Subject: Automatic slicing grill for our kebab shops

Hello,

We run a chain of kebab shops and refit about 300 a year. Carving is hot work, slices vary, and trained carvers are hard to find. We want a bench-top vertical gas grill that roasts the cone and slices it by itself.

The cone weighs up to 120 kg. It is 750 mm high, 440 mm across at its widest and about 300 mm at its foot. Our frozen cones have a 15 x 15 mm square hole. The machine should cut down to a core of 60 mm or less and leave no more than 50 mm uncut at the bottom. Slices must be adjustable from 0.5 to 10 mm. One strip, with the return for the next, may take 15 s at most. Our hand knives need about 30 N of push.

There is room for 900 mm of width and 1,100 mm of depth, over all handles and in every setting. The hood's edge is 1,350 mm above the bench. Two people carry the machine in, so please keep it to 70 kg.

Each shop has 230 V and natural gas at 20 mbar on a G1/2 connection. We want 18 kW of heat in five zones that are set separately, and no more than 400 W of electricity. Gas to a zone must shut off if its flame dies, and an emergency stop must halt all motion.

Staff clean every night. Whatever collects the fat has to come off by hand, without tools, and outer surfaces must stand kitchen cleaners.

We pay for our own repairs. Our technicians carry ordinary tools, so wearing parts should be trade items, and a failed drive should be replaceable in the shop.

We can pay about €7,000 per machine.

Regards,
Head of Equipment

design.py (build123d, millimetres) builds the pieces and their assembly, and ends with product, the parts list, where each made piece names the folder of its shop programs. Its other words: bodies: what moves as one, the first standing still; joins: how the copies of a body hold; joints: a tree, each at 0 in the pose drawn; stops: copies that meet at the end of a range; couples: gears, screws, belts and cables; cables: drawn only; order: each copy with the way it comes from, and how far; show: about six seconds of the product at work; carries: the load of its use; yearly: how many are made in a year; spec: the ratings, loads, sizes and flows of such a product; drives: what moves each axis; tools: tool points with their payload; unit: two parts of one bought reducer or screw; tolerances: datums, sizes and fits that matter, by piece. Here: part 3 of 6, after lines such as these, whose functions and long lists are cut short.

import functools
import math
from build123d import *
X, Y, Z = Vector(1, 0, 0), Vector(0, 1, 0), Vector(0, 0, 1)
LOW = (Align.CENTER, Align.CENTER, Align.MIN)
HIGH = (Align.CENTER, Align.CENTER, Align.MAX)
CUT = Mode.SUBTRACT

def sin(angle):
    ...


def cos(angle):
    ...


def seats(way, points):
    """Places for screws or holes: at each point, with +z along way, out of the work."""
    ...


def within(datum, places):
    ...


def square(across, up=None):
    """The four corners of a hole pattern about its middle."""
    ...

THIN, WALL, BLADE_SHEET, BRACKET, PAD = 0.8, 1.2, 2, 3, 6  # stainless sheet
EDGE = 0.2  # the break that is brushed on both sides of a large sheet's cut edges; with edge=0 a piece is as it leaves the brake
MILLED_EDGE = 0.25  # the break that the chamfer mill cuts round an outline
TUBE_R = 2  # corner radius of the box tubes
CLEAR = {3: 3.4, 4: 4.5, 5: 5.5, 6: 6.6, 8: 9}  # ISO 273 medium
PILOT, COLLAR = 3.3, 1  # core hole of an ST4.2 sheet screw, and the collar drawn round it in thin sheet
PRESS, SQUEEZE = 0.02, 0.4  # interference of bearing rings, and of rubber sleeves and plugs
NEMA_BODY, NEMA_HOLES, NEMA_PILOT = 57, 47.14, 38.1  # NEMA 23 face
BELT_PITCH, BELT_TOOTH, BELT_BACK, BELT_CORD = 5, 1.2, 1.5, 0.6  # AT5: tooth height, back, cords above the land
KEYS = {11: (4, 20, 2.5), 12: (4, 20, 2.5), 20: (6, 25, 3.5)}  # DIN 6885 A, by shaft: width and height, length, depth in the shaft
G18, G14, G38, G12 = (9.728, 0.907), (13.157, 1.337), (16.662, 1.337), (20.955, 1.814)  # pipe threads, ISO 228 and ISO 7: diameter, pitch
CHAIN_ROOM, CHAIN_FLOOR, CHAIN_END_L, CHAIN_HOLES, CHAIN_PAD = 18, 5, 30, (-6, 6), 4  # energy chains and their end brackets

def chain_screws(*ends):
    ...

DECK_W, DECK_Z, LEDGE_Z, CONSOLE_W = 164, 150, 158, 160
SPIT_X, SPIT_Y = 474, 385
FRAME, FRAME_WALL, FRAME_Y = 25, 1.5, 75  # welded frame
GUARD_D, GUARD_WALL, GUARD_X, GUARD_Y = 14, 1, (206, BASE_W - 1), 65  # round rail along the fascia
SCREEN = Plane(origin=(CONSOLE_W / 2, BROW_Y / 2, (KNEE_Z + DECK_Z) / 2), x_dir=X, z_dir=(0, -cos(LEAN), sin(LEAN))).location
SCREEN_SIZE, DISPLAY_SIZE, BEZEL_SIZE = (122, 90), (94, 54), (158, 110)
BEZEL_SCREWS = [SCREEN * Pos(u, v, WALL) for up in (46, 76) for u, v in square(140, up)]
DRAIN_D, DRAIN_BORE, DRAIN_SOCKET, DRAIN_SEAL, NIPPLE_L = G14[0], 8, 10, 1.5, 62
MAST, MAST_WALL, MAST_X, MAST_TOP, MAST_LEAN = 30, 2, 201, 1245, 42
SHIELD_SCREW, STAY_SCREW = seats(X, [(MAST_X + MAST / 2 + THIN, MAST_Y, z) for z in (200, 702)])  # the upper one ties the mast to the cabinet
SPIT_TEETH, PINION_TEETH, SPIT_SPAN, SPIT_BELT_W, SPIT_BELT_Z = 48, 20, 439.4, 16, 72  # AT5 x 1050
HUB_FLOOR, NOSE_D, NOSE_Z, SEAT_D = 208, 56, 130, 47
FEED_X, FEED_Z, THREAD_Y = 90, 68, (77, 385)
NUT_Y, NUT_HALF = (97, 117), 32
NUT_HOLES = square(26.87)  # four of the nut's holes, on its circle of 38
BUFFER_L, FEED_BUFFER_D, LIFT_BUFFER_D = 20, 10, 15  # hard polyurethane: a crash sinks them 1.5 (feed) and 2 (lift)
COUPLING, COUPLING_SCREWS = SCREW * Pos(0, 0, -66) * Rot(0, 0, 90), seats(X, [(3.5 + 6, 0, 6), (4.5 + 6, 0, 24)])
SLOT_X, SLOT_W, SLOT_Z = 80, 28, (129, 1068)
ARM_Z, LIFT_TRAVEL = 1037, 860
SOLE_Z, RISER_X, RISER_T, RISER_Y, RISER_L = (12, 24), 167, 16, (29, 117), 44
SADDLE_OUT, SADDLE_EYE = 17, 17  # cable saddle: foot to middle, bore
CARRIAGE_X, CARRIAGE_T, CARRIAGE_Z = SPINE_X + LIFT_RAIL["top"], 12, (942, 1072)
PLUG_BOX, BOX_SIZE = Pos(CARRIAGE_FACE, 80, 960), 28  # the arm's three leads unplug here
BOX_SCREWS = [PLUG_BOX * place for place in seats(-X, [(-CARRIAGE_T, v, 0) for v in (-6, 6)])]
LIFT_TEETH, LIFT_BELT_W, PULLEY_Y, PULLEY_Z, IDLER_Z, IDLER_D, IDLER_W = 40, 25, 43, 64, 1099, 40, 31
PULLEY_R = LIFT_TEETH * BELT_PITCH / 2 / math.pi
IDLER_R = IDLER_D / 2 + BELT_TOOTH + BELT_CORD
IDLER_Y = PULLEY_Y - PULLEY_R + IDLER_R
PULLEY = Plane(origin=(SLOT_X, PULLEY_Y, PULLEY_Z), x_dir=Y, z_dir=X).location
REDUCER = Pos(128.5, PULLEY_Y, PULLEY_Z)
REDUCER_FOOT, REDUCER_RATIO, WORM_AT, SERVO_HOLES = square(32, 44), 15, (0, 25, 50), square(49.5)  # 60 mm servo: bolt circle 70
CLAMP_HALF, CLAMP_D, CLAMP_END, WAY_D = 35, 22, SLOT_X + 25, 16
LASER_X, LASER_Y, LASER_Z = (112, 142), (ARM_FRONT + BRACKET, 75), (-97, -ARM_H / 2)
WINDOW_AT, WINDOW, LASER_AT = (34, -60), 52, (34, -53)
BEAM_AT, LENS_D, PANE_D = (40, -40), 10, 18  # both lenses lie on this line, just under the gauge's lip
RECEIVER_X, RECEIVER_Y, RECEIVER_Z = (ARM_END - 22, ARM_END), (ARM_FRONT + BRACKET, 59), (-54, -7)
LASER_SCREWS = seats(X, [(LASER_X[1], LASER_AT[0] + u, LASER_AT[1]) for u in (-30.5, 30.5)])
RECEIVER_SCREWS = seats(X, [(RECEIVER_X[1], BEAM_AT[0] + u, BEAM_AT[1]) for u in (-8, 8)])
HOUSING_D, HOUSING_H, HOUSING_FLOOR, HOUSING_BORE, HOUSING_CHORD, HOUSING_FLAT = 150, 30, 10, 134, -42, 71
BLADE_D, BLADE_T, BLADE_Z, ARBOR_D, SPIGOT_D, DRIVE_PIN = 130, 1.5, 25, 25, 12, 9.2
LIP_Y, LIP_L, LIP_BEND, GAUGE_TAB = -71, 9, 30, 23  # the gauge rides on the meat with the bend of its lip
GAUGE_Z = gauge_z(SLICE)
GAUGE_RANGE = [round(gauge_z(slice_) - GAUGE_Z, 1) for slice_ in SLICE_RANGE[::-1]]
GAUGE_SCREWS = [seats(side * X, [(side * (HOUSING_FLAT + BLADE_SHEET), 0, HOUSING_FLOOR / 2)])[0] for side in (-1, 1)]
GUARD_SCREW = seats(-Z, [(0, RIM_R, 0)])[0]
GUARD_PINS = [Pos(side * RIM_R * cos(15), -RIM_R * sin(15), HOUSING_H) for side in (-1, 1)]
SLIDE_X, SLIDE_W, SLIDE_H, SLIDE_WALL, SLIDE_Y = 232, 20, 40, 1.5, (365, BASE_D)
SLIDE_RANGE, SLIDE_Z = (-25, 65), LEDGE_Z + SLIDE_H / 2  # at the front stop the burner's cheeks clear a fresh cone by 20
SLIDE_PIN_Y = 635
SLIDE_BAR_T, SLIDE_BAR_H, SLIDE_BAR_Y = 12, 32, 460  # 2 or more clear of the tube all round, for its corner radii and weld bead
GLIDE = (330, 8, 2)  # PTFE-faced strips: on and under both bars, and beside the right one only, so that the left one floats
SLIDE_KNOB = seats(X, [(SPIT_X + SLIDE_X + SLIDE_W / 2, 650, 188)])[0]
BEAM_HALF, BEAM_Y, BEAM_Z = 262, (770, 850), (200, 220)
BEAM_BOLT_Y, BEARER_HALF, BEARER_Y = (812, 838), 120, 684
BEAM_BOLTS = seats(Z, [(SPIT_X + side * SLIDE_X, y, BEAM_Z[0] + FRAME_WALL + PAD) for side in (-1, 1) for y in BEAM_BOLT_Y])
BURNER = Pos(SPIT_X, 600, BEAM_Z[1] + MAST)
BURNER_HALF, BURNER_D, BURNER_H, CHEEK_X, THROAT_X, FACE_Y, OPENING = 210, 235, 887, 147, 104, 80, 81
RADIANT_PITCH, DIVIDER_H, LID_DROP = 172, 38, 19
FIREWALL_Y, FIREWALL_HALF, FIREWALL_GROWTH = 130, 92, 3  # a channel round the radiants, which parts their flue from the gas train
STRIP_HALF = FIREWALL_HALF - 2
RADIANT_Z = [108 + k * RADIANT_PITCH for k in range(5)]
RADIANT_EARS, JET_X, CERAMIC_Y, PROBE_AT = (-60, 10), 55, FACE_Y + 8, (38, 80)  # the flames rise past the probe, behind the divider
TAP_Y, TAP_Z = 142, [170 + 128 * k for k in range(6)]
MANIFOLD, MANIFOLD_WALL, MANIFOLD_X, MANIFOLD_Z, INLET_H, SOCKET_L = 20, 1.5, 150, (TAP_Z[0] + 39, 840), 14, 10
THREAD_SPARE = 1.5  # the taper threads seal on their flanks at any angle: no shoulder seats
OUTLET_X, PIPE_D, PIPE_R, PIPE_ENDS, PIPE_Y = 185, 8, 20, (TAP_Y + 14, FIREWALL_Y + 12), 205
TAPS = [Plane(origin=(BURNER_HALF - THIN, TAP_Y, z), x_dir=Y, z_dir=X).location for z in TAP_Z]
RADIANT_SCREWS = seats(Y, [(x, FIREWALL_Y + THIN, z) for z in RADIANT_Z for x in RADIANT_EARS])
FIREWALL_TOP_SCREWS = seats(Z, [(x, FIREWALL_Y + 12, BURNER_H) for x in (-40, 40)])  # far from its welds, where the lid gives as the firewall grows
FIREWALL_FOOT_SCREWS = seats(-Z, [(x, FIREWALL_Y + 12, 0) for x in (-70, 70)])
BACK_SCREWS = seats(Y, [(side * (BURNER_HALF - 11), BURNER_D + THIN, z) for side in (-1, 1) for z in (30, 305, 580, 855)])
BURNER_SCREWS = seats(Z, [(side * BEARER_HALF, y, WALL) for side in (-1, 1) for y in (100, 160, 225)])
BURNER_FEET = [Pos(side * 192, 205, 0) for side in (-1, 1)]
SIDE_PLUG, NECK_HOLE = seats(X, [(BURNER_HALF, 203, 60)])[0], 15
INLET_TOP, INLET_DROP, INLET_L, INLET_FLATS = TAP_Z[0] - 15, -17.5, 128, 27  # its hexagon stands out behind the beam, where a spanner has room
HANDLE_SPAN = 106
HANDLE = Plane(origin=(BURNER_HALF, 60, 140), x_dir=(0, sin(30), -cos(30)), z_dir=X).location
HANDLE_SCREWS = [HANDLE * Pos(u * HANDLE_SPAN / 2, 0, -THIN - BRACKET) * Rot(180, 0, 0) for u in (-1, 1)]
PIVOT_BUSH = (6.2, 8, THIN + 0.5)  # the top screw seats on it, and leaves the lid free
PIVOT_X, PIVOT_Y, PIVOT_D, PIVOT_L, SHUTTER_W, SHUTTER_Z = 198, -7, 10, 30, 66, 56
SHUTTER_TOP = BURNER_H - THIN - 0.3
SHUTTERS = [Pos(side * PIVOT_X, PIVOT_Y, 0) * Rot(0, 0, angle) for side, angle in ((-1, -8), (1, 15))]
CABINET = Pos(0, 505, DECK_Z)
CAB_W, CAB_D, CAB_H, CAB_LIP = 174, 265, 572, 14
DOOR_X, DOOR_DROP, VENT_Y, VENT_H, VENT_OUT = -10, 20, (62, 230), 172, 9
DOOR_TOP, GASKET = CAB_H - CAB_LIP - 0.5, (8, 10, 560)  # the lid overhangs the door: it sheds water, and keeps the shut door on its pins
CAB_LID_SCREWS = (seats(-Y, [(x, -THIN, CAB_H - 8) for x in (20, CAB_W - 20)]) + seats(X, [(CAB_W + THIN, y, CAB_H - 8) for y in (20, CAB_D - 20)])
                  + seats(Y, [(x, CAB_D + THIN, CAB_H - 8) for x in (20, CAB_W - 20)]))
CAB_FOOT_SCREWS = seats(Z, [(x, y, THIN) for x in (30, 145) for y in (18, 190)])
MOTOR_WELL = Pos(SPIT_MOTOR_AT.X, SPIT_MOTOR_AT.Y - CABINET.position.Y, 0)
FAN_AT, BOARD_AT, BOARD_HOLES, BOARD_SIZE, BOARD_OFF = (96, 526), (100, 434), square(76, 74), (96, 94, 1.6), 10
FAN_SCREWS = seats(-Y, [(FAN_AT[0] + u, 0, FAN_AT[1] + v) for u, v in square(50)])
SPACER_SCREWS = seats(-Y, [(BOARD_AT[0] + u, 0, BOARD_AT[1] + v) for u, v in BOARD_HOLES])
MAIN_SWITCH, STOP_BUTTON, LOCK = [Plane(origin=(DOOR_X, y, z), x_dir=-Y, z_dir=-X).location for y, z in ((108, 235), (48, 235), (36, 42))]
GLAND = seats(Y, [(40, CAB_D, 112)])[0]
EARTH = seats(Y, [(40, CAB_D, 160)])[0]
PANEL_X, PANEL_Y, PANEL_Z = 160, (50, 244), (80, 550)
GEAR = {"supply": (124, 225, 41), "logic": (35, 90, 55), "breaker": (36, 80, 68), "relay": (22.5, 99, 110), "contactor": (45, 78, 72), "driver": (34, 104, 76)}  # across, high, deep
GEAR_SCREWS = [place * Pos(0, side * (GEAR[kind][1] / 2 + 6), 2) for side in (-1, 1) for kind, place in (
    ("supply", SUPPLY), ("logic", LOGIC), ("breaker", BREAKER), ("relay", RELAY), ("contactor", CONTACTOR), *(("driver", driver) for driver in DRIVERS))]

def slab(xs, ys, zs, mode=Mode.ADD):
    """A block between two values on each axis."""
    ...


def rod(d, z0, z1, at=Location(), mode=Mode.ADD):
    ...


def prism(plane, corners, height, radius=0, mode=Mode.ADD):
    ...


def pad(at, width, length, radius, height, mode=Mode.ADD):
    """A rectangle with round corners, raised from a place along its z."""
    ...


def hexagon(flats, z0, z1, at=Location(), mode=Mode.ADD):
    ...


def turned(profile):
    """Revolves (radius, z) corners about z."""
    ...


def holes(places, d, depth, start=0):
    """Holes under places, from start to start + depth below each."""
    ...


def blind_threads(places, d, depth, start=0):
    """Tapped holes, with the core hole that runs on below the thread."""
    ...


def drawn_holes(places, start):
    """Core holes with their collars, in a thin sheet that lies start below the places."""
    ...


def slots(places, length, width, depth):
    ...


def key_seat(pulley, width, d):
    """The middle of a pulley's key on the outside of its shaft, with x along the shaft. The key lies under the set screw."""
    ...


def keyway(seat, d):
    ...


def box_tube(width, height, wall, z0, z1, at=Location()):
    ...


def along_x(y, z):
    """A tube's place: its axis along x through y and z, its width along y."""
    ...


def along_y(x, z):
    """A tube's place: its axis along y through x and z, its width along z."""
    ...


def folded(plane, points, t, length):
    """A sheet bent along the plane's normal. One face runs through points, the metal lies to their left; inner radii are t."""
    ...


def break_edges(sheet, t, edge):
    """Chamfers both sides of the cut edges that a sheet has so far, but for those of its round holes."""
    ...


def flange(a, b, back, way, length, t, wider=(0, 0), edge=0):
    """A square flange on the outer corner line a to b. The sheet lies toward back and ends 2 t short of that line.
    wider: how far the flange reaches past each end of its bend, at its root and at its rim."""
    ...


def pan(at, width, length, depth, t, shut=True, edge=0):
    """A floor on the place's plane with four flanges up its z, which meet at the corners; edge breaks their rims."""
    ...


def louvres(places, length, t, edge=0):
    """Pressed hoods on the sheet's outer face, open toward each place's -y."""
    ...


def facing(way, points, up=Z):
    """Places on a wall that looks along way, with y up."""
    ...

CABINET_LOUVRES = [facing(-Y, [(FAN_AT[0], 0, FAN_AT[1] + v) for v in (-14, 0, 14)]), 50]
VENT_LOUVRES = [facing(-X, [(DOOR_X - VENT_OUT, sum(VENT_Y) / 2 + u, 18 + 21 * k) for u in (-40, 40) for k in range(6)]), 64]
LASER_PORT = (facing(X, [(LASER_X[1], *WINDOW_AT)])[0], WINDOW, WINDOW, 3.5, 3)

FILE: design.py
def make_gauge():
    t, inner, top, low = BLADE_SHEET, HOUSING_FLAT + 2 * BLADE_SHEET, GAUGE_TAB / 2, LIP_Y + 2
    with BuildPart() as gauge:
        with BuildSketch(Plane.XY.offset(GAUGE_Z - t)):
            half = [(70, low), (86, HOUSING_CHORD), (86, 0), (inner + 6, top)]
            Polygon(*half, *[(-x, y) for x, y in half[::-1]], align=None)
            Circle(BLADE_D / 2 + 1.5, mode=CUT)
            with Locations((0, HOUSING_CHORD - 1)):
                Rectangle(2 * inner, 80, align=(Align.CENTER, Align.MIN), mode=CUT)
        extrude(amount=t)
        folded(Plane.YZ.offset(-70), [(low, GAUGE_Z), (LIP_Y, GAUGE_Z), (LIP_Y - LIP_L * cos(LIP_BEND), GAUGE_Z - LIP_L * sin(LIP_BEND))], t, 140)
        for side in (-1, 1):
            flange((side * HOUSING_FLAT, -top, GAUGE_Z), (side * HOUSING_FLAT, top, GAUGE_Z), side * X, -Z, 30, t)
        travel, shift = GAUGE_RANGE[1] - GAUGE_RANGE[0], -sum(GAUGE_RANGE) / 2
        slots([Plane(origin=screw.position + shift * Z, x_dir=Z, z_dir=screw.z_axis.direction).location for screw in GAUGE_SCREWS], travel + 5.2, 5.2, t)
    return gauge.part


def make_blade_guard():
    with BuildPart() as guard:
        with BuildSketch(Plane.XY.offset(HOUSING_H)):
            Circle(HOUSING_D / 2)
            with Locations((0, -28)):
                Rectangle(200, 80, align=(Align.CENTER, Align.MAX), mode=CUT)
        extrude(amount=BLADE_SHEET)
        holes([GUARD_SCREW], CLEAR[4], 40)
        holes(GUARD_PINS, 3.3, 4, -3)
    return guard.part


GAUGE_KNOB = [(0, -10), (2, -10), (2.5, -9.5), (2.5, 0), (5, 0), (5, 2), (6, 3), (6, 17), (5, 18), (0, 18)]


def make_gauge_screw():
    with BuildPart() as screw:
        turned(GAUGE_KNOB)  # the head is knurled
    return screw.part


# ======== Burner slide and burner

def make_slide_rail(clamp):
    with BuildPart() as rail:
        box_tube(SLIDE_H, SLIDE_W, SLIDE_WALL, *SLIDE_Y, along_y(0, SLIDE_Z))
        holes(seats(X, [(SLIDE_W / 2, SLIDE_PIN_Y, SLIDE_Z)]), 6, SLIDE_W)
        if clamp:
            holes([Pos(-SPIT_X - SLIDE_X, 0, 0) * SLIDE_KNOB], CLEAR[6], 3)
    return rail.part


def make_left_rail():
    return make_slide_rail(False)


def make_right_rail():
    return make_slide_rail(True)


SLIDE_LOW, SLIDE_STEP, SLIDE_SLOT_W = LEDGE_Z + SLIDE_WALL + GLIDE[2], SLIDE_BAR_Y + GLIDE[0] + 10, 11  # the step lies behind the glides
SLIDE_BAR = [(SLIDE_BAR_Y, SLIDE_LOW + 3), (SLIDE_BAR_Y + 6, SLIDE_LOW), (BEAM_Y[1], SLIDE_LOW), (BEAM_Y[1], BEAM_Z[0]), (SLIDE_STEP, BEAM_Z[0]),
             (SLIDE_STEP, SLIDE_LOW + SLIDE_BAR_H), (SLIDE_BAR_Y + 6, SLIDE_LOW + SLIDE_BAR_H), (SLIDE_BAR_Y, SLIDE_LOW + SLIDE_BAR_H - 3)]
SLIDE_SLOTS = [(facing(X, [(SLIDE_BAR_T / 2, y, SLIDE_Z)])[0], length) for y, length in (
    (SLIDE_PIN_Y - sum(SLIDE_RANGE) / 2, SLIDE_RANGE[1] - SLIDE_RANGE[0] + 6.2), (SLIDE_BAR_Y + 56, 84))]  # the stop pin's, and one to save weight
GLIDE_Y = SLIDE_BAR_Y + 6 + GLIDE[0] / 2
TOP_GLIDES = [Plane(origin=(0, GLIDE_Y, z), x_dir=Y, z_dir=out).location for z, out in ((SLIDE_LOW, -Z), (SLIDE_LOW + SLIDE_BAR_H, Z))]
SIDE_GLIDES = [Plane(origin=(side * SLIDE_BAR_T / 2, GLIDE_Y, SLIDE_LOW + SLIDE_BAR_H / 2 - side * 11), x_dir=Y, z_dir=side * X).location for side in (-1, 1)]


def make_slide_bar():
    with BuildPart() as bar:
        prism(Plane.YZ.offset(-SLIDE_BAR_T / 2), SLIDE_BAR, SLIDE_BAR_T)
        rims = bar.faces().filter_by(Axis.X).edges()
        chamfer([rim for rim in rims if rim.center().Z < SLIDE_LOW + 2 or rim.center().Y > SLIDE_STEP + 2], MILLED_EDGE)
        for place, length in SLIDE_SLOTS:
            slots([place], length, SLIDE_SLOT_W, SLIDE_BAR_T)
        blind_threads(seats(Z, [(0, y, BEAM_Z[0]) for y in BEAM_BOLT_Y]), 6, 12)
    return bar.part


def make_cross_beam():
    with BuildPart() as beam:
        box_tube(BEAM_Y[1] - BEAM_Y[0], BEAM_Z[1] - BEAM_Z[0], FRAME_WALL, SPIT_X - BEAM_HALF, SPIT_X + BEAM_HALF, along_x(sum(BEAM_Y) / 2, sum(BEAM_Z) / 2))
        holes(BEAM_BOLTS, CLEAR[6], 3, PAD)
        holes(BEAM_BOLTS, 12, 3, -13)  # the bolts go in through these
    return beam.part


def make_beam_backing():
    with BuildPart() as plate:  # spreads the bolts' pull over the beam's floor
        pad(Pos(0, sum(BEAM_Y) / 2, BEAM_Z[0] + FRAME_WALL), 24, BEAM_Y[1] - BEAM_Y[0] - 5, 2, PAD)
        holes(within(Pos(-SPIT_X - SLIDE_X, 0, 0), BEAM_BOLTS[2:]), CLEAR[6], PAD)
    return plate.part


def make_inlet_fork():
    x, z = SPIT_X + MANIFOLD_X, BURNER.position.Z + INLET_DROP
    with BuildPart() as fork:  # takes the spanner's torque and the hose's side pull off the gas cock
        pad(facing(Y, [(x, BEAM_Y[1], z - 9)])[0], 78, 42, 3, PAD)
        slab((x - INLET_FLATS / 2 - 0.2, x + INLET_FLATS / 2 + 0.2), (BEAM_Y[1], BEAM_Y[1] + PAD), (z - 17.5, z + 20), CUT)
    return fork.part


def make_burner_bearer():
    with BuildPart() as bearer:
        box_tube(MAST, MAST, FRAME_WALL, BEARER_Y, BEAM_Y[1] - 5, along_y(0, BEAM_Z[1] + MAST / 2))
        holes(within(Pos(-SPIT_X - BEARER_HALF, 0, 0) * BURNER, BURNER_SCREWS[3:]), PILOT, 4)
    return bearer.part


BURNER_SIDE = [(OPENING, FACE_Y), (THROAT_X, FACE_Y), (CHEEK_X, 0), (BURNER_HALF, 0), (BURNER_HALF, BURNER_D), (BURNER_HALF - 22, BURNER_D)]


def make_burner_side(side):
    with BuildPart() as wall:
        folded(Plane.XY.offset(WALL), [(side * x, y) for x, y in BURNER_SIDE[::side]], THIN, BURNER_H - WALL - THIN)
        drawn_holes([place for place in BACK_SCREWS if side * place.position.X > 0], THIN)
        if side > 0:
            holes([*TAPS[1:], SIDE_PLUG], NECK_HOLE, 2, -1)
            holes(TAPS[:1], NECK_HOLE + 1, 2, -1)  # the cock stands up to half a pitch high or low
            holes(HANDLE_SCREWS, CLEAR[5], THIN, BRACKET)
    return wall.part


def make_left_burner_side():
    return make_burner_side(-1)


def make_right_burner_side():
    return make_burner_side(1)


def make_handle_backing():
    with BuildPart() as plate:
        pad(Pos(0, 0, -THIN), HANDLE_SPAN + 20, 40, 4, -BRACKET)
        holes(within(HANDLE.inverse(), HANDLE_SCREWS), CLEAR[5], BRACKET)
    return plate.part


def burner_plan(z, t, pivot):
    """Floor or lid: the burner's outline, with an ear for each shutter."""
    half = [*BURNER_SIDE[1:3], (PIVOT_X - 10, 0), (PIVOT_X - 7, PIVOT_Y - 8), (PIVOT_X + 7, PIVOT_Y - 8), (BURNER_HALF, 0), BURNER_SIDE[4]]
    prism(Plane.XY.offset(z), half + [(-x, y) for x, y in half[::-1]], t, 2)
    holes([shutter * Pos(0, 0, z + t) for shutter in SHUTTERS], pivot + 0.3, t)


def make_burner_floor():
    with BuildPart() as floor:
        burner_plan(0, WALL, 6)
        holes(FIREWALL_FOOT_SCREWS + BURNER_SCREWS, CLEAR[4], WALL)
        holes([Pos(MANIFOLD_X, TAP_Y, WALL)], 19, WALL)
        holes(BURNER_FEET, CLEAR[6], WALL, -WALL)
        slots([Pos(x, y, WALL) for x in (-50, 50) for y in (170, 190, 210)], 90, 10, WALL)  # air for the flames
    return floor.part


def make_burner_lid(edge=EDGE):
    with BuildPart() as lid:
        burner_plan(BURNER_H - THIN, THIN, PIVOT_BUSH[1])
        holes(FIREWALL_TOP_SCREWS, CLEAR[4], THIN)
        slots([Pos(0, y, BURNER_H) for y in (97, 115)], 2 * OPENING, 10, THIN)  # the radiants' flue
        slots([Pos(x, y, BURNER_H) for x in (-120, 0, 120) for y in (170, 190, 210)], 90, 10, THIN)
        break_edges(lid, THIN, edge)
        for side in (-1, 1):
            flange(*[(side * (BURNER_HALF + 2 * THIN), y, BURNER_H) for y in (4, BURNER_D - 3)], -side * X, -Z, LID_DROP, THIN, edge=edge)
    return lid.part


def make_burner_back(edge=EDGE):
    with BuildPart() as back:  # aluminium: it stands behind the firewall
        slab((-BURNER_HALF, BURNER_HALF), (BURNER_D, BURNER_D + THIN), (0, BURNER_H))
        break_edges(back, THIN, edge)
        holes(BACK_SCREWS, CLEAR[4], THIN)
    return back.part


def make_divider():
    with BuildPart() as strip:
        slab((-STRIP_HALF, STRIP_HALF), (0, THIN), (-DIVIDER_H / 2, DIVIDER_H / 2))
        slots(facing(-Y, [(side * PROBE_AT[0], 0, 0) for side in (-1, 1)]), 10, 4, THIN)  # lighting holes
    return strip.part


END_STRIP_H = 22


def make_end_strip(edge=EDGE):
    with BuildPart() as strip:
        slab((-STRIP_HALF, STRIP_HALF), (0, THIN), (-END_STRIP_H / 2, END_STRIP_H / 2))
        break_edges(strip, THIN, edge)
    return strip.part


def make_firewall():
    with BuildPart() as wall:
        web, back, front = FIREWALL_HALF - 2 * THIN, FIREWALL_Y + THIN, FACE_Y + THIN
        folded(Plane.YZ.offset(-web), [(FIREWALL_Y + 22, BURNER_H - THIN), (FIREWALL_Y, BURNER_H - THIN), (FIREWALL_Y, WALL), (FIREWALL_Y + 22, WALL)], THIN, 2 * web)
        for side in (-1, 1):  # they stiffen it, and close on the burner's sides
            flange(*[(side * FIREWALL_HALF, back, z) for z in (WALL + FIREWALL_GROWTH, BURNER_H - THIN - FIREWALL_GROWTH)], -side * X, -Y, back - front, THIN)
        holes(RADIANT_SCREWS, CLEAR[5], THIN)
        drawn_holes(FIREWALL_TOP_SCREWS, THIN)
        drawn_holes(FIREWALL_FOOT_SCREWS, WALL)
        holes(seats(Y, [(JET_X, FIREWALL_Y + THIN, z) for z in RADIANT_Z]), 34, THIN)
        holes(seats(Y, [(PROBE_AT[0], FIREWALL_Y + THIN, z + PROBE_AT[1]) for z in RADIANT_Z]), 8, THIN)
    return wall.part


def make_manifold():
    with BuildPart() as tube:
        box_tube(MANIFOLD, MANIFOLD, MANIFOLD_WALL, *MANIFOLD_Z)
        holes(seats(X, [(MANIFOLD / 2, 0, z) for z in TAP_Z[1:]]), 8, 4)
    return tube.part


def make_manifold_cap():
    with BuildPart() as cap:
        pad(Location(), MANIFOLD, MANIFOLD, 3, BRACKET)
    return cap.part


def make_manifold_inlet():
    with BuildPart() as cap:
        Box(MANIFOLD + 4, MANIFOLD + 4, INLET_H - THREAD_SPARE, align=HIGH)
        holes([Location()], G14[0], INLET_H)  # Rp1/4
    return cap.part


def pipe_span(k):
    return math.hypot(OUTLET_X - JET_X, TAP_Z[k + 1] - RADIANT_Z[k])


def pipe_place(k):
    return Plane(origin=(OUTLET_X, 0, TAP_Z[k + 1]), x_dir=(way := Vector(JET_X - OUTLET_X, 0, RADIANT_Z[k] - TAP_Z[k + 1])), z_dir=way.cross(Y)).location


def make_gas_pipe(k):
    with BuildPart() as pipe:
        with BuildLine():
            FilletPolyline((0, PIPE_ENDS[0]), (0, PIPE_Y), (pipe_span(k), PIPE_Y), (pipe_span(k), PIPE_ENDS[1]), radius=PIPE_R)
        with BuildSketch(Plane.ZX.offset(PIPE_ENDS[0])):
            Circle(PIPE_D / 2)
            Circle(PIPE_D / 2 - 1, mode=CUT)
        sweep()
    return pipe.part


def make_shutter(edge=EDGE):
    with BuildPart() as shutter:
        pad(facing(X, [(-THIN / 2, -2 - SHUTTER_W / 2, (SHUTTER_Z + BURNER_H - 2) / 2)])[0], SHUTTER_W - 6, BURNER_H - 2 - SHUTTER_Z, 12, THIN)
        slab((-THIN / 2, THIN / 2), (-PIVOT_D / 2, -30), (SHUTTER_Z, BURNER_H - 2))
        break_edges(shutter, THIN, edge)
    return shutter.part


SHUTTER_PIN = [(3, 0), (PIVOT_D / 2 - 0.3, 0), (PIVOT_D / 2, 0.3), (PIVOT_D / 2, PIVOT_L - 1), (PIVOT_D / 2 - 1, PIVOT_L), (0, PIVOT_L), (0, 17), (2.5, 17), (2.5, 14), (3, 14)]


def make_shutter_pin():
    with BuildPart() as pin:
        turned(SHUTTER_PIN)
    return pin.part


SHUTTER_TUBE = (WALL + PIVOT_L, SHUTTER_TOP - PIVOT_L)


def make_shutter_tube():
    with BuildPart() as tube:
        rod(PIVOT_D, *SHUTTER_TUBE)
        rod(PIVOT_D - 2, *SHUTTER_TUBE, mode=CUT)
    return tube.part


# ======== Cabinet

def make_cabinet(edge=EDGE):
    with BuildPart() as body:
        folded(Plane.XY, [(0, CAB_LIP), (0, 0), (CAB_W, 0), (CAB_W, CAB_D), (0, CAB_D), (0, CAB_D - CAB_LIP)], THIN, CAB_H - 2 * THIN)
        break_edges(body, THIN, edge)
        drawn_holes(CAB_LID_SCREWS, THIN)
        holes(FAN_SCREWS + [EARTH], CLEAR[4], THIN)
        holes(SPACER_SCREWS, CLEAR[3], THIN)
        holes([CABINET.inverse() * STAY_SCREW], CLEAR[5], 50)
        holes([GLAND], 16.3, THIN)
        louvres(*CABINET_LOUVRES, THIN, edge)
    return body.part


def make_cabinet_lid(edge=EDGE):
    with BuildPart() as lid:
        left, right = DOOR_X - 2 * THIN, CAB_W + THIN
        pan(Pos((left + right) / 2, CAB_D / 2, CAB_H) * Rot(180, 0, 0), right - left, CAB_D + 2 * THIN, CAB_LIP, THIN)  # corners welded tight, and dressed
        if edge:
            skirt = [face for axis in (Axis.X, Axis.Y) for face in (lid.faces().sort_by(axis)[0], lid.faces().sort_by(axis)[-1])]
            rims = [rim for rim in lid.edges().group_by(Axis.Z)[0] if rim.length > 2 * THIN]
            chamfer(rims + [corner for face in skirt for corner in face.edges().filter_by(Axis.Z)], edge)
        holes(CAB_LID_SCREWS, CLEAR[4], THIN)
    return lid.part


def make_cabinet_floor():
    with BuildPart() as floor:
        pan(Pos(CAB_W / 2, CAB_D / 2, 0), CAB_W - 2 * THIN, CAB_D - 2 * THIN, CAB_LIP, THIN)
        holes(CAB_FOOT_SCREWS, CLEAR[4], THIN)
        pad(MOTOR_WELL, 130, 110, 10, THIN, CUT)
    return floor.part


def make_mounting_plate():
    wall, (y0, y1) = CAB_W - THIN, PANEL_Y
    with BuildPart() as plate:
        folded(Plane.XY.offset(PANEL_Z[0]), [(wall - THIN, y1 + 14), (wall - THIN, y1), (PANEL_X, y1), (PANEL_X, y0), (wall - THIN, y0), (wall - THIN, y0 - 14)], THIN, PANEL_Z[1] - PANEL_Z[0])
        drawn_holes(GEAR_SCREWS, 2)
    return plate.part


def make_door(edge=EDGE):
    with BuildPart() as door:
        pan(facing(X, [(DOOR_X, CAB_D / 2, (DOOR_TOP - DOOR_DROP) / 2)])[0], CAB_D, DOOR_TOP + DOOR_DROP, -DOOR_X - 0.5, THIN, edge=edge)
        holes([MAIN_SWITCH, STOP_BUTTON], 22.3, THIN)  # IEC 60947-5-1 panel hole
        holes([LOCK], 19.3, THIN)
        slots(facing(-X, [(DOOR_X, sum(VENT_Y) / 2, 28 + 18 * k) for k in range(6)]), 130, 11, THIN)  # behind the vent cover
    return door.part


VENT = facing(X, [(DOOR_X - VENT_OUT, sum(VENT_Y) / 2, VENT_H / 2 - DOOR_DROP + 3)])[0]


def make_vent_cover(edge=EDGE):
    with BuildPart() as cover:
        pan(VENT, VENT_Y[1] - VENT_Y[0], VENT_H, VENT_OUT, THIN, shut=False, edge=edge)
        louvres(*VENT_LOUVRES, THIN, edge)
    return cover.part


def make_controller_board():
    with BuildPart() as board:
        Box(*BOARD_SIZE, align=LOW)
        holes([Pos(u, v, BOARD_SIZE[2]) for u, v in BOARD_HOLES], 3.2, BOARD_SIZE[2])
    return board.part


# ======== Bought parts

@functools.cache
def make_screw(name):
    """A standard screw by its name; the head bears on z = 0."""
    kind, size = name.split()
    d, length = (float(n) for n in size.lstrip("M").split("x"))
    with BuildPart() as screw:
        if kind == "TAPPING":
            turned([(0, -length), (0.4, -length), (d / 2, 0.8 * d - length), (d / 2, 0), (4, 0), (4, 1.8), (3.4, 2.9), (2.4, 3.4), (0, 3.4)])
            slab((-2, 2), (-0.4, 0.4), (2, 4), CUT)
            slab((-0.4, 0.4), (-2, 2), (2, 4), CUT)
            return screw.part
        shank = [(0, -length), (0.38 * d, -length), (d / 2, 0.12 * d - length)]
        cap = {3: 2.75, 4: 3.5, 5: 4.25, 6: 5, 8: 6.5}[d]
        head = {"ISO4762": [(d / 2, 0), (cap, 0), (cap, 0.9 * d), (0.9 * cap, d), (0, d)],
                "ISO7380": [(d / 2, 0), (0.95 * d, 0), (0.95 * d, 0.1 * d), (0.82 * d, 0.3 * d), (0.62 * d, 0.46 * d), (0.4 * d, 0.55 * d), (0, 0.55 * d)],
                "ISO10642": [(d / 2, -0.62 * d), (1.12 * d, 0), (0, 0)]}.get(kind, [(d / 2, 0), (0, 0)])
        turned(shank + head)
        if kind == "ISO4017":
            hexagon(10, 0, 4)
        elif kind != "ROD":
            hexagon(0.8 * d if kind == "ISO4762" else d / 2, head[-1][1] - 0.4 * d, head[-1][1], mode=CUT)
    return screw.part


def make_nut(d, flats, height):
    with BuildPart() as nut:
        hexagon(flats, 0, height)
        rod(d, 0, height, mode=CUT)
    return nut.part


def make_ring(bore, outside, width):
    """A bush, seal, spacer or bearing ring, standing on z = 0."""
    with BuildPart() as ring:
        rod(outside, 0, width)
        rod(bore, 0, width, mode=CUT)
    return ring.part


def make_inner_ring(bore, outside, width):
    return make_ring(bore, bore + 0.32 * (outside - bore), width)


def make_outer_ring(bore, outside, width):
    return make_ring(bore + 0.32 * (outside - bore) + 0.6, outside, width)


def make_taper_cone():
    with BuildPart() as cone:  # 32005, with its rollers
        turned([(12.5, 0), (17, 0), (17, 1), (18, 1), (21, 11), (21, 13), (17, 13), (17, 15), (12.5, 15)])
    return cone.part


def make_taper_cup():
    with BuildPart() as cup:
        turned([(17.75, 0), (SEAT_D / 2, 0), (SEAT_D / 2, 11.5), (21.2, 11.5)])
    return cup.part

def make_lock_nut(d, outside, nose, height):
    with BuildPart() as nut:
        turned([(d / 2, 0), (nose / 2, 0), (nose / 2, 1), (outside / 2, 1), (outside / 2, height), (d / 2, height)])
        with PolarLocations(outside / 2, 4):
            Box(3, 4, 2 * height, mode=CUT)
    return nut.part


def make_circlip(groove, outside):
    with BuildPart() as clip:
        rod(outside, 0, 1)
        rod(groove, 0, 1, mode=CUT)
        slab((0, outside), (-1, 1), (0, 1), CUT)
    return clip.part


def make_dowel(d, length):
    with BuildPart() as pin:
        rod(d, 0, length)
        chamfer(pin.edges().filter_by(GeomType.CIRCLE), 0.1 * d)
    return pin.part


def make_spring_pin(d, length):
    with BuildPart() as pin:
        rod(d, 0, length)
        rod(0.6 * d, 0, length, mode=CUT)
        slab((-0.3, 0.3), (0, d), (0, length), CUT)
    return pin.part


def make_strip(length, width, height):
    with BuildPart() as strip:
        Box(length, width, height, align=LOW)
    return strip.part


def make_key(d):
    width, length, depth = KEYS[d]
    with BuildPart() as key:
        with BuildSketch(Plane.XY.offset(-depth)):
            SlotOverall(length, width)
        extrude(amount=width)
    return key.part


def make_o_ring(bore, cord):
    with BuildPart() as ring:
        Torus((bore + cord) / 2, cord / 2)
    return ring.part


def make_foot():
    with BuildPart() as foot:
        turned([(0, 0), (13, 0), (13, 9), (11, 12), (4, 12), (4, 38), (0, 38)])
    return foot.part


def make_star_knob(stud):
    with BuildPart() as knob:
        rod(32, 12, 28)
        with PolarLocations(18.5, 7):
            Cylinder(5, 60, mode=CUT)
        rod(14, 0, 12)
        rod(6, -stud, 0)
    return knob.part


def make_buffer(d):
    with BuildPart() as buffer:
        rod(d, 0, BUFFER_L)
        rod(4, -8, 0)
    return buffer.part


def make_home_switch():
    with BuildPart() as switch:
        rod(8, -30, 0)
    return switch.part


def rail_section(spec, play=0):
    w, h = spec["width"] / 2 + play, spec["high"] + play
    side = [(w, 0), (w, 0.45 * h), (w - 1.5, 0.55 * h), (w - 1.5, 0.65 * h), (w, 0.75 * h), (w, h)]
    return side + [(-y, z) for y, z in side[::-1]]


def make_rail(spec, length, count):
    with BuildPart() as rail:
        prism(Plane.YZ.offset(-length / 2), rail_section(spec), length)
        with Locations((0, 0, spec["high"])), GridLocations(spec["pitch"], 0, count, 1):
            CounterBoreHole(spec["screw"] / 2 + 0.25, spec["head"] / 2, spec["sink"])
    return rail.part


def make_rail_block(spec):
    width, length = spec["block"]
    with BuildPart() as block:
        slab((9 - length / 2, length / 2 - 9), (-width / 2, width / 2), (spec["gap"], spec["top"]))
        slab((-length / 2, length / 2), (0.5 - width / 2, width / 2 - 0.5), (spec["gap"], spec["top"] - 0.5))  # end caps
        prism(Plane.YZ.offset(-length / 2), rail_section(spec, 0.05), length, mode=CUT)
        holes([Pos(u, v, spec["top"]) for u, v in square(spec["holes"])], spec["screw"], 5)
    return block.part


THREAD_L = THREAD_Y[1] - THREAD_Y[0]
NUT_AT = THREAD_Y[1] - NUT_Y[0]


def make_ball_screw():
    with BuildPart() as screw:
        turned([(0, -49), (5, -49), (5, -28), (6, -28), (6, 0), (8, 0), (8, THREAD_L - 1), (7, THREAD_L), (5, THREAD_L), (5, THREAD_L + 8), (4.8, THREAD_L + 8),
                (4.8, THREAD_L + 9.1), (5, THREAD_L + 9.1), (5, THREAD_L + 11), (0, THREAD_L + 11)])
        slab((-5, 5), (4.5, 5), (-49, -37), CUT)
    return screw.part


def make_ball_nut():
    with BuildPart() as nut:
        rod(48, 0, 10)
        slab((-24, 24), (-20, 20), (0, 10), Mode.INTERSECT)
        rod(28, -32, 0)
        rod(16.4, -32, 10, mode=CUT)
        holes([Pos(u, v, 10) for u, v in NUT_HOLES], CLEAR[5], 10)
    return nut.part


def make_coupling():
    with BuildPart() as coupling:
        turned([(4, 0), (12.5, 0), (12.5, 11), (11, 11), (11, 19), (12.5, 19), (12.5, 30), (5, 30), (5, 15), (4, 15)])
        holes(COUPLING_SCREWS, 4, 11, -4)
    return coupling.part


def square_body(across, corner, z0, z1):
    a, b = across / 2, across / 2 - corner
    prism(Plane.XY.offset(z0), [(a, -b), (a, b), (b, a), (-b, a), (-a, b), (-a, -b), (-b, -a), (b, -a)], z1 - z0)


def make_nema_motor(length):
    """Its face lies on z = 0 and its shaft points up."""
    with BuildPart() as motor:
        pad(Location(), NEMA_BODY, NEMA_BODY, 4, -8)
        square_body(NEMA_BODY - 1, 9, -length, -8)
        rod(NEMA_PILOT, 0, 1.6)
        rod(8.1, -30, 2, mode=CUT)
        holes([Pos(u, v, 0) for u, v in square(NEMA_HOLES)], 4, 8)
    return motor.part


def make_motor_shaft(d, inside, out, flat=0, key=None):
    with BuildPart() as shaft:
        rod(d, -inside, out)
        chamfer(shaft.edges().group_by(Axis.Z)[-1], 0.4)
        if flat:
            slab((d / 2 - 0.5, d), (-d, d), (out - flat, out), CUT)
        if key:
            keyway(key, d)
    return shaft.part


def make_spit_motor():
    with BuildPart() as motor:
        rod(NEMA_BODY, 0, 52)  # planetary gearbox
        pad(Pos(0, 0, 52), NEMA_BODY, NEMA_BODY, 4, 12)
        square_body(NEMA_BODY - 1, 9, 64, 116)
        rod(35, -BRACKET, 0)
        rod(12.1, -BRACKET, 25, mode=CUT)
        holes(seats(-Z, [(u, v, 0) for u, v in square(33.2)]), 5, 10)
    return motor.part


def make_servo():
    with BuildPart() as motor:
        pad(Location(), 60, 60, 4, 7)
        square_body(60, 17, 7, 105)  # winding and brake
        rod(52, 105, 128)  # encoder
        rod(50, -3, 0)
        rod(11.1, -3, 30, mode=CUT)
        holes([Pos(u, v, 7) for u, v in SERVO_HOLES], CLEAR[4], 7)
    return motor.part


WHEEL = along_x(0, 0)
WORM = Pos(*WORM_AT[:2], 0)


def make_reducer():
    foot = SOLE_Z[1] - PULLEY_Z
    with BuildPart() as case:
        slab((-22.5, 22.5), (-33, 40), (foot, WORM_AT[2] - 8))
        pad(Pos(*WORM_AT), 60, 60, 4, -8)
        rod(50.1, -3.2, 0, Pos(*WORM_AT), CUT)
        rod(36.6, -8.1, 8.1, WHEEL, CUT)
        rod(11.1, -23, 16, WHEEL, CUT)
        rod(13.1, -20.1, 20, WORM, CUT)
        rod(18.1, 19.9, 45.1, WORM, CUT)
        rod(13, 45, 50, WORM, CUT)
        holes(seats(-Z, [(u, v, foot) for u, v in REDUCER_FOOT]), 5, 10)
        holes([Pos(*WORM_AT) * Pos(u, v, 0) for u, v in SERVO_HOLES], 4, 8)
    return case.part


def make_worm():
    with BuildPart() as worm:
        turned([(0, -20), (6.5, -20), (6.5, 20), (9, 20), (9, 45), (5.5, 45), (5.5, 21), (0, 21)])
    return worm.part


LIFT_HUB = REDUCER.position.X - SLOT_X + LIFT_BELT_W / 2 + 7


def make_worm_wheel():
    with BuildPart() as wheel:
        rod(36, -8, 8)
        rod(11, -LIFT_HUB - 6, 15)
        keyway((REDUCER * WHEEL).inverse() * key_seat(PULLEY, LIFT_BELT_W, 11), 11)
    return wheel.part


class Belt:
    """The pitch line of a toothed belt round a wheel at the origin and a second one, anticlockwise."""

    def __init__(self, r1, centre, r2, tooth_at=0):
        self.wheels = (Vector(0, 0), r1), (Vector(*centre), r2)
        span = Vector(*centre).length
        self.toward, self.open = math.degrees(math.atan2(centre[1], centre[0])), math.degrees(math.acos((r1 - r2) / span))
        self.run = math.sqrt(span ** 2 - (r1 - r2) ** 2)
        self.wraps = r1 * math.radians(360 - 2 * self.open), r2 * math.radians(2 * self.open)
        self.length, self.first = 2 * self.run + sum(self.wraps), tooth_at % BELT_PITCH

    def on(self, wheel, angle, out):
        centre, r = self.wheels[wheel]
        return centre + Vector(cos(angle), sin(angle)) * (r + out)

    def at(self, s, out):
        """s runs from where the belt leaves the second wheel for the first."""
        for wheel, side in ((0, 1), (1, -1)):
            angle = self.toward + side * self.open
            if s < self.run:
                start = self.on(1 - wheel, angle, out)
                return start + (self.on(wheel, angle, out) - start) * (s / self.run)
            if wheel or s < self.run + self.wraps[0]:
                return self.on(wheel, angle + math.degrees((s - self.run) / self.wheels[wheel][1]), out)
            s -= self.run + self.wraps[0]

    def teeth(self):
        return [s for k in range(int(self.length / BELT_PITCH) + 1) if 1.9 < (s := self.first + k * BELT_PITCH) < self.length - 1.9]

    def phase(self, wheel):
        """The angle of one tooth on that wheel."""
        middle = self.run + self.wraps[0] / 2 + wheel * (self.run + sum(self.wraps) / 2)
        tooth = self.at(min(self.teeth(), key=lambda s: abs(s - middle)), 0) - self.wheels[wheel][0]
        return math.degrees(math.atan2(tooth.Y, tooth.X))


def pitch_radius(teeth):
    return teeth * BELT_PITCH / 2 / math.pi


LIFT_BELT = Belt(PULLEY_R, (IDLER_Y - PULLEY_Y, IDLER_Z - PULLEY_Z), IDLER_R, IDLER_Z - ARM_Z + BELT_PITCH / 2)
SPIT_BELT = Belt(pitch_radius(SPIT_TEETH), (SPIT_SPAN, 0), pitch_radius(PINION_TEETH), BELT_PITCH / 2)


def make_belt(belt, width, way=None):
    back, tip = BELT_BACK - BELT_CORD, -BELT_CORD - BELT_TOOTH
    left, right = belt.toward + belt.open, belt.toward - belt.open
    inside = [belt.at(s + along, out) for s in belt.teeth() for along, out in ((-1.8, -BELT_CORD), (-1.25, tip), (1.25, tip), (1.8, -BELT_CORD))]
    with BuildPart() as part:
        with BuildSketch():
            with BuildLine():
                Line(belt.on(1, left, back), belt.on(0, left, back))
                ThreePointArc(*(belt.on(0, angle, back) for angle in (left, belt.toward + 180, right)))
                Line(belt.on(0, right, back), belt.on(1, right, back))
                ThreePointArc(*(belt.on(1, angle, back) for angle in (right, belt.toward, left)))
            make_face()
            add(Face(Wire.make_polygon(inside)), mode=CUT)
        extrude(amount=width / 2, both=True)
        if way:
            holes(seats(-X, [(-PULLEY_R - 2, way, 0)]), WAY_D, 6)  # its ends butt in the clamp, notched round the cables
    return part.part


def make_pulley(teeth, width, bore, hub, phase, flanges=2):
    """AT5 pulley with one or two flanges; the hub lies toward -z, with an M5 set screw over the keyway."""
    r, half = pitch_radius(teeth) - BELT_CORD, width / 2 + 1
    with BuildPart() as pulley:
        with BuildSketch():
            Circle(r)
            with PolarLocations(r, teeth, phase):
                Polygon((0.3, -2), (0.3, 2), (-1.3, 1.3), (-1.3, -1.3), align=None, mode=CUT)
        extrude(amount=half, both=True)
        for z in (half, -half - 1)[:flanges]:
            rod(2 * r + 5, z, z + 1)
        rod(hub, -half - 11, -half)
        rod(bore, -half - 11, half + 1, mode=CUT)
        key, _, sunk = KEYS[bore]
        slab((0, bore / 2 + key - sunk + 0.3), (-key / 2, key / 2), (-half - 11, half + 1), CUT)
        holes(seats(X, [(hub / 2, 0, -half - 6)]), 5, hub / 2)
    return pulley.part


def make_touch_panel():
    with BuildPart() as panel:
        pad(Pos(0, 0, -WALL), *SCREEN_SIZE, 1, 2 * WALL + 1)
        pad(Pos(0, 0, -WALL), 150, 96, 3, -4)
        pad(Pos(0, 0, -WALL), 112, 82, 3, -20)
        pad(Pos(0, 0, WALL + 1), *DISPLAY_SIZE, 0.5, -1, CUT)
        holes(within(SCREEN.inverse(), BEZEL_SCREWS), 3, 8)
    return panel.part


def make_display():
    with BuildPart() as display:
        pad(Pos(0, 0, WALL + 1), *DISPLAY_SIZE, 0.5, -1)
    return display.part


def make_turned(profile):
    """A round bought part, by its outline."""
    with BuildPart() as part:
        turned(profile)
    return part.part


PUSH_BUTTON = [(0, -24), (8, -24), (8, 0), (10, 0), (10, 6), (13, 6), (13, 17), (11.5, 19), (0, 19)]
IR_EYE = [(0, -16), (4, -16), (4, 0), (5.5, 0), (5.5, 1.5), (4, 3.2), (2, 4), (0, 4)]
STOP_HEAD = [(0, -14), (11, -14), (11, 1), (14.5, 1), (14.5, 9), (11, 9), (11, 14), (20, 14), (20, 21), (16, 25), (8, 27), (0, 27)]
THUMB_SCREW = [(0, -35), (1.6, -35), (2, -34.6), (2, 0), (11, 0), (11, 11), (10, 12), (0, 12)]
RAIL_PLUG = [(0, -8), *((GUARD_D / 2 - GUARD_WALL + SQUEEZE / 2, z) for z in (-8, 0)), (GUARD_D / 2, 0), (GUARD_D / 2 - 1, 1), (0, 1)]
SLIDE_PIN = [(0, -SLIDE_W), (2.5, -SLIDE_W), (3, 1 - SLIDE_W), (3, 0), (5.3, 0), (4.8, 1.8), (3, 3.2), (0, 3.8)]
HOLE_PLUG = [(0, -4), (7, -4), (8.2, -2), (8.2, -THIN), *(((NECK_HOLE + SQUEEZE) / 2, z) for z in (-THIN, 0)), (9, 0), (8, 1.2), (0, 1.2)]
BURNER_FOOT = [(0, -12), (3, -12), (3, 0), (15, 0), (15, 6 - MAST), (12, -MAST), (0, -MAST)]
WELD_STUD = [(0, 0), (2.75, 0), (2.75, 1), (2, 1), (2, 9.6), (1.6, 10), (0, 10)]
CORD_GLAND = [(4, -8), (8, -8), (8, 0), (10.6, 0), (10.6, 3.5), (7.6, 3.5), (7.6, 5.5), (10.6, 5.5), (10.6, 19), (7.6, 25), (4, 25)]


DRAIN_STEM = seats(Y, [(0, 0, 18)])[0]


def make_drain_valve():
    with BuildPart() as valve:
        hexagon(18, 0, 28)
        rod(14, 28, 42)
        rod(9, 7, 13, DRAIN_STEM)
        rod(5, 13, 20, DRAIN_STEM)
        rod(DRAIN_D, 0, 10, mode=CUT)
        rod(DRAIN_BORE, 0, 42, mode=CUT)
    return valve.part


def make_drain_handle():
    with BuildPart() as handle:
        prism(Plane.XY.offset(14), [(-6, 13), (6, 13), (16, 19), (16, 26), (-16, 26), (-16, 19)], 8, 2)
        rod(4.96, 13, 20, DRAIN_STEM, CUT)
    return handle.part


def make_laser():
    with BuildPart() as sensor:
        slab((LASER_X[1] - 23, LASER_X[1] - 3), (LASER_AT[0] - 33.5, LASER_AT[0] + 33.5), (LASER_AT[1] - 22, LASER_AT[1] + 22))
        holes(LASER_SCREWS, 3, 7, 3)
        holes(seats(X, [(LASER_X[1] - 3, *BEAM_AT)]), LENS_D, 2)
        with Locations(along_x(*BEAM_AT) * Pos(0, 0, LASER_X[1] - 23)), PolarLocations(6, 3):
            Cylinder(2, 3, align=HIGH)  # the screws that aim the lens
    return sensor.part


def make_laser_window():
    with BuildPart() as window:
        pad(Location(), WINDOW - 0.2, WINDOW - 0.2, LASER_PORT[3], -3)
    return window.part


def make_receiver():
    with BuildPart() as sensor:
        slab((RECEIVER_X[1] - 15, RECEIVER_X[1] - 3), (BEAM_AT[0] - 11, BEAM_AT[0] + 11), (BEAM_AT[1] - 9, BEAM_AT[1] + 9))
        holes(seats(-X, [(RECEIVER_X[1] - 15, *BEAM_AT)]), LENS_D, 2)
        holes(RECEIVER_SCREWS, 3, 7, 3)
    return sensor.part


def make_blade_screw():
    with BuildPart() as screw:
        turned([(0, -8), (2.3, -8), (3, -7.3), (3, 0), (10, 0), (10, 1.5), (8, 3), (0, 3)])
        slab((-10, 10), (-1.1, 1.1), (1.5, 3), CUT)  # the guard's edge is its key
    return screw.part


def make_cable_clip():
    with BuildPart() as clip:
        pad(Pos(3, 0, -6), 2 * SADDLE_OUT - 6, 22, 3, 12)
        rod(SADDLE_EYE, -6, 6, mode=CUT)
        holes(seats(X, [(SADDLE_OUT, 0, 0)]), 4, 7)
    return clip.part


def make_chain_end():
    with BuildPart() as bracket:
        Box(CHAIN_END_L, CHAIN_ROOM + 4, CHAIN_FLOOR + CHAIN_ROOM, align=LOW)
        with Locations((0, 0, CHAIN_FLOOR)):
            Box(CHAIN_END_L, CHAIN_ROOM, CHAIN_ROOM, align=LOW, mode=CUT)
        with Locations(*chain_screws(Location())):
            CounterSinkHole(CLEAR[4] / 2, 4.5, CHAIN_FLOOR, 90)
    return bracket.part


def make_plug_box():
    with BuildPart() as box:
        Box(BOX_SIZE, BOX_SIZE, BOX_SIZE, align=(Align.MIN, Align.CENTER, Align.CENTER))
        holes(within(PLUG_BOX.inverse(), BOX_SCREWS), 4, 7, CARRIAGE_T)
    return box.part


def make_plug(d, length):
    return make_turned([(0, 0), (d / 2, 0), (d / 2, 0.7 * length), (0.3 * d, length), (0, length)])


def make_tie_mount():
    with BuildPart() as mount:
        slab((SADDLE_OUT - 3, SADDLE_OUT), (-12, 12), (-12, 12))
        slab((0, SADDLE_OUT), (-3, 3), (-2, 2))
        rod(13, -2, 2)
        rod(10.4, -2, 2, mode=CUT)
    return mount.part


def make_toothed_washer():
    with BuildPart() as washer:
        rod(8, 0, 0.5)
        rod(4.3, 0, 0.5, mode=CUT)
        with PolarLocations(4, 8):
            Box(1.8, 1, 2, mode=CUT)
    return washer.part


def make_mains_plug():
    with BuildPart() as plug:  # CEE 7/7
        turned([(0, 0), (5, 0), (6.5, 20), (12, 26), (18.5, 42), (18.5, 60), (0, 60)])
        for x in (-9.5, 9.5):
            rod(4.8, 60, 79, Pos(x, 0, 0))
    return plug.part


def make_beam_plug():
    width, height = BEAM_Y[1] - BEAM_Y[0], BEAM_Z[1] - BEAM_Z[0]
    with BuildPart() as plug:
        pad(Location(), width, height, TUBE_R, 4)
        pad(Location(), width - 2 * FRAME_WALL + SQUEEZE, height - 2 * FRAME_WALL + SQUEEZE, 1, -12)
        pad(Location(), width - 7, height - 7, 1, -12, CUT)
    return plug.part


CERAMIC = (166, 138)
INLET = along_y(JET_X, 0)


def make_radiant():
    with BuildPart() as casing:
        slab((-88, 88), (CERAMIC_Y + 3, FIREWALL_Y), (-74, 74))
        slab((-CERAMIC[0] / 2, CERAMIC[0] / 2), (FACE_Y, CERAMIC_Y + 12), (-CERAMIC[1] / 2, CERAMIC[1] / 2), CUT)
        slab((-80, 80), (FACE_Y, FIREWALL_Y - 8), (-66, 66), CUT)  # mixing room
        rod(20, FIREWALL_Y, FIREWALL_Y + 8, INLET)
        hexagon(14, FIREWALL_Y + 8, FIREWALL_Y + 21, INLET)  # jet and union nut
        rod(15, FIREWALL_Y - 8, FIREWALL_Y + 6.5, INLET, CUT)  # venturi
        rod(5, -11, 11, Pos(JET_X, FIREWALL_Y + 3.5, 0), CUT)  # primary air
        rod(1.45, FIREWALL_Y, PIPE_ENDS[1], INLET, CUT)
        rod(PIPE_D, PIPE_ENDS[1], FIREWALL_Y + 21, INLET, CUT)
        holes(seats(Y, [(x, FIREWALL_Y, 0) for x in RADIANT_EARS]), 5, 7)
        slab((PROBE_AT[0] - 7, PROBE_AT[0] + 7), (110, 113), (74, PROBE_AT[1] + 6))
        rod(5, 110, 113, along_y(*PROBE_AT), CUT)
    return casing.part


def make_ceramic():
    with BuildPart() as plate:
        slab((-CERAMIC[0] / 2, CERAMIC[0] / 2), (CERAMIC_Y, CERAMIC_Y + 12), (-CERAMIC[1] / 2, CERAMIC[1] / 2))
    return plate.part


THERMOCOUPLE = [(0, FACE_Y + 3), (1.5, FACE_Y + 4), (1.5, FACE_Y + 14), (2.5, FACE_Y + 16), (2.5, FIREWALL_Y + 4), (0, FIREWALL_Y + 4)]
TAP_FOOT, TAP_OUT, COCK_AT = (x - BURNER_HALF + THIN for x in (MANIFOLD_X + MANIFOLD / 2 + SOCKET_L, OUTLET_X, MANIFOLD_X))
TAP_NECK, KNOB_PUSH = 6, 5  # a tap is pushed in by 4 to light; its knob has room for 5
KNOB_SEAT = TAP_NECK + KNOB_PUSH


def make_gas_tap():
    outlet = along_x(0, TAP_OUT)
    with BuildPart() as body:
        rod(24, TAP_FOOT, 0)
        rod(G18[0], TAP_FOOT - SOCKET_L + THREAD_SPARE, TAP_FOOT)
        rod(14, 0, TAP_NECK)
        hexagon(14, 0, 23, outlet)
        rod(14, -32, 0, outlet)  # magnet of the flame failure valve
        rod(12.1, TAP_OUT - 8.05, -3.95, mode=CUT)
        rod(8.1, -4, TAP_NECK, mode=CUT)
        rod(5, TAP_FOOT - SOCKET_L, TAP_OUT, mode=CUT)
        rod(4, 0, 20, outlet, CUT)
        rod(PIPE_D, PIPE_ENDS[0] - TAP_Y, 23, outlet, CUT)
    return body.part


def spindle():
    rod(8, -4, KNOB_SEAT + 12)
    slab((2.5, 5), (-5, 5), (KNOB_SEAT, KNOB_SEAT + 12), CUT)


def make_tap_plug():
    with BuildPart() as plug:
        rod(12, TAP_OUT - 8, -4)
        spindle()
        rod(5, TAP_OUT - 8, TAP_OUT + 3, mode=CUT)
        rod(4, 0, 7, along_x(0, TAP_OUT), CUT)
    return plug.part


def make_gas_cock():
    way = along_y(0, COCK_AT)
    with BuildPart() as body:
        slab((-13, 13), (-25, 25), (COCK_AT - 13, COCK_AT + 13))
        rod(24, COCK_AT, 0)
        rod(14, 0, TAP_NECK)
        rod(G14[0], 25, 25 + INLET_H - THREAD_SPARE, way)
        rod(18.1, COCK_AT - 9.05, -3.95, mode=CUT)
        rod(8.1, -4, TAP_NECK, mode=CUT)
        rod(9, -25, 25 + INLET_H, way, CUT)
        rod(G38[0], -25, -14, way, CUT)
    return body.part


def make_cock_plug():
    with BuildPart() as plug:
        rod(18, COCK_AT - 9, -4)
        spindle()
        rod(9, -10, 10, along_y(0, COCK_AT), CUT)
    return plug.part


def make_gas_inlet():
    way = along_y(0, INLET_DROP)
    with BuildPart() as pipe:
        rod(G38[0], INLET_DROP, INLET_TOP)
        rod(21, -11, INLET_L, way)
        hexagon(INLET_FLATS, INLET_L - 19, INLET_L, way)
        rod(G12[0], INLET_L - 14, INLET_L, way, CUT)
        rod(12, INLET_DROP, INLET_TOP, mode=CUT)
        rod(15, -7, INLET_L, way, CUT)
    return pipe.part


def make_gas_knob():
    with BuildPart() as knob:
        turned([(12, THIN + KNOB_PUSH), (24, THIN + KNOB_PUSH), (24, 11), (22, 14), (0, 14), (0, KNOB_SEAT), (12, KNOB_SEAT)])
        prism(Plane.YZ.offset(-6), [(-16, 14), (16, 14), (16, 33), (-16, 30)], 12, 1.5)
        with BuildSketch(Plane.XY.offset(KNOB_SEAT)):
            Circle(4)
            with Locations((5, 0)):
                Rectangle(5, 10, mode=CUT)
        extrude(amount=12, mode=CUT)
    return knob.part


def make_handle():
    half = HANDLE_SPAN / 2
    with BuildPart() as handle:
        with BuildSketch(Plane.XZ) as side:
            Polygon((-half - 6, 0), (6 - half, 0), (6 - half, 26), (half - 6, 26), (half - 6, 0), (half + 6, 0), (half + 6, 36), (-half - 6, 36), align=None)
            fillet(side.vertices().group_by(Axis.Y)[-1], 12)
            fillet(side.vertices().filter_by_position(Axis.Y, 25, 27), 4)
        extrude(amount=8, both=True)
        holes(seats(-Z, [(u * half, 0, 0) for u in (-1, 1)]), 5, 12)
    return handle.part


def make_switchgear(kind):
    across, high, deep = GEAR[kind]
    with BuildPart() as unit:
        slab((-across / 2, across / 2), (-high / 2, high / 2), (0, deep - 8))
        slab((-across / 2, across / 2), (16 - high / 2, high / 2 - 16), (0, deep))  # the terminals lie on the steps
        slab((-10, 10), (-high / 2 - 12, high / 2 + 12), (0, 2))
        holes([Pos(0, side * (high / 2 + 6), 2) for side in (-1, 1)], CLEAR[4], 2)
    return unit.part
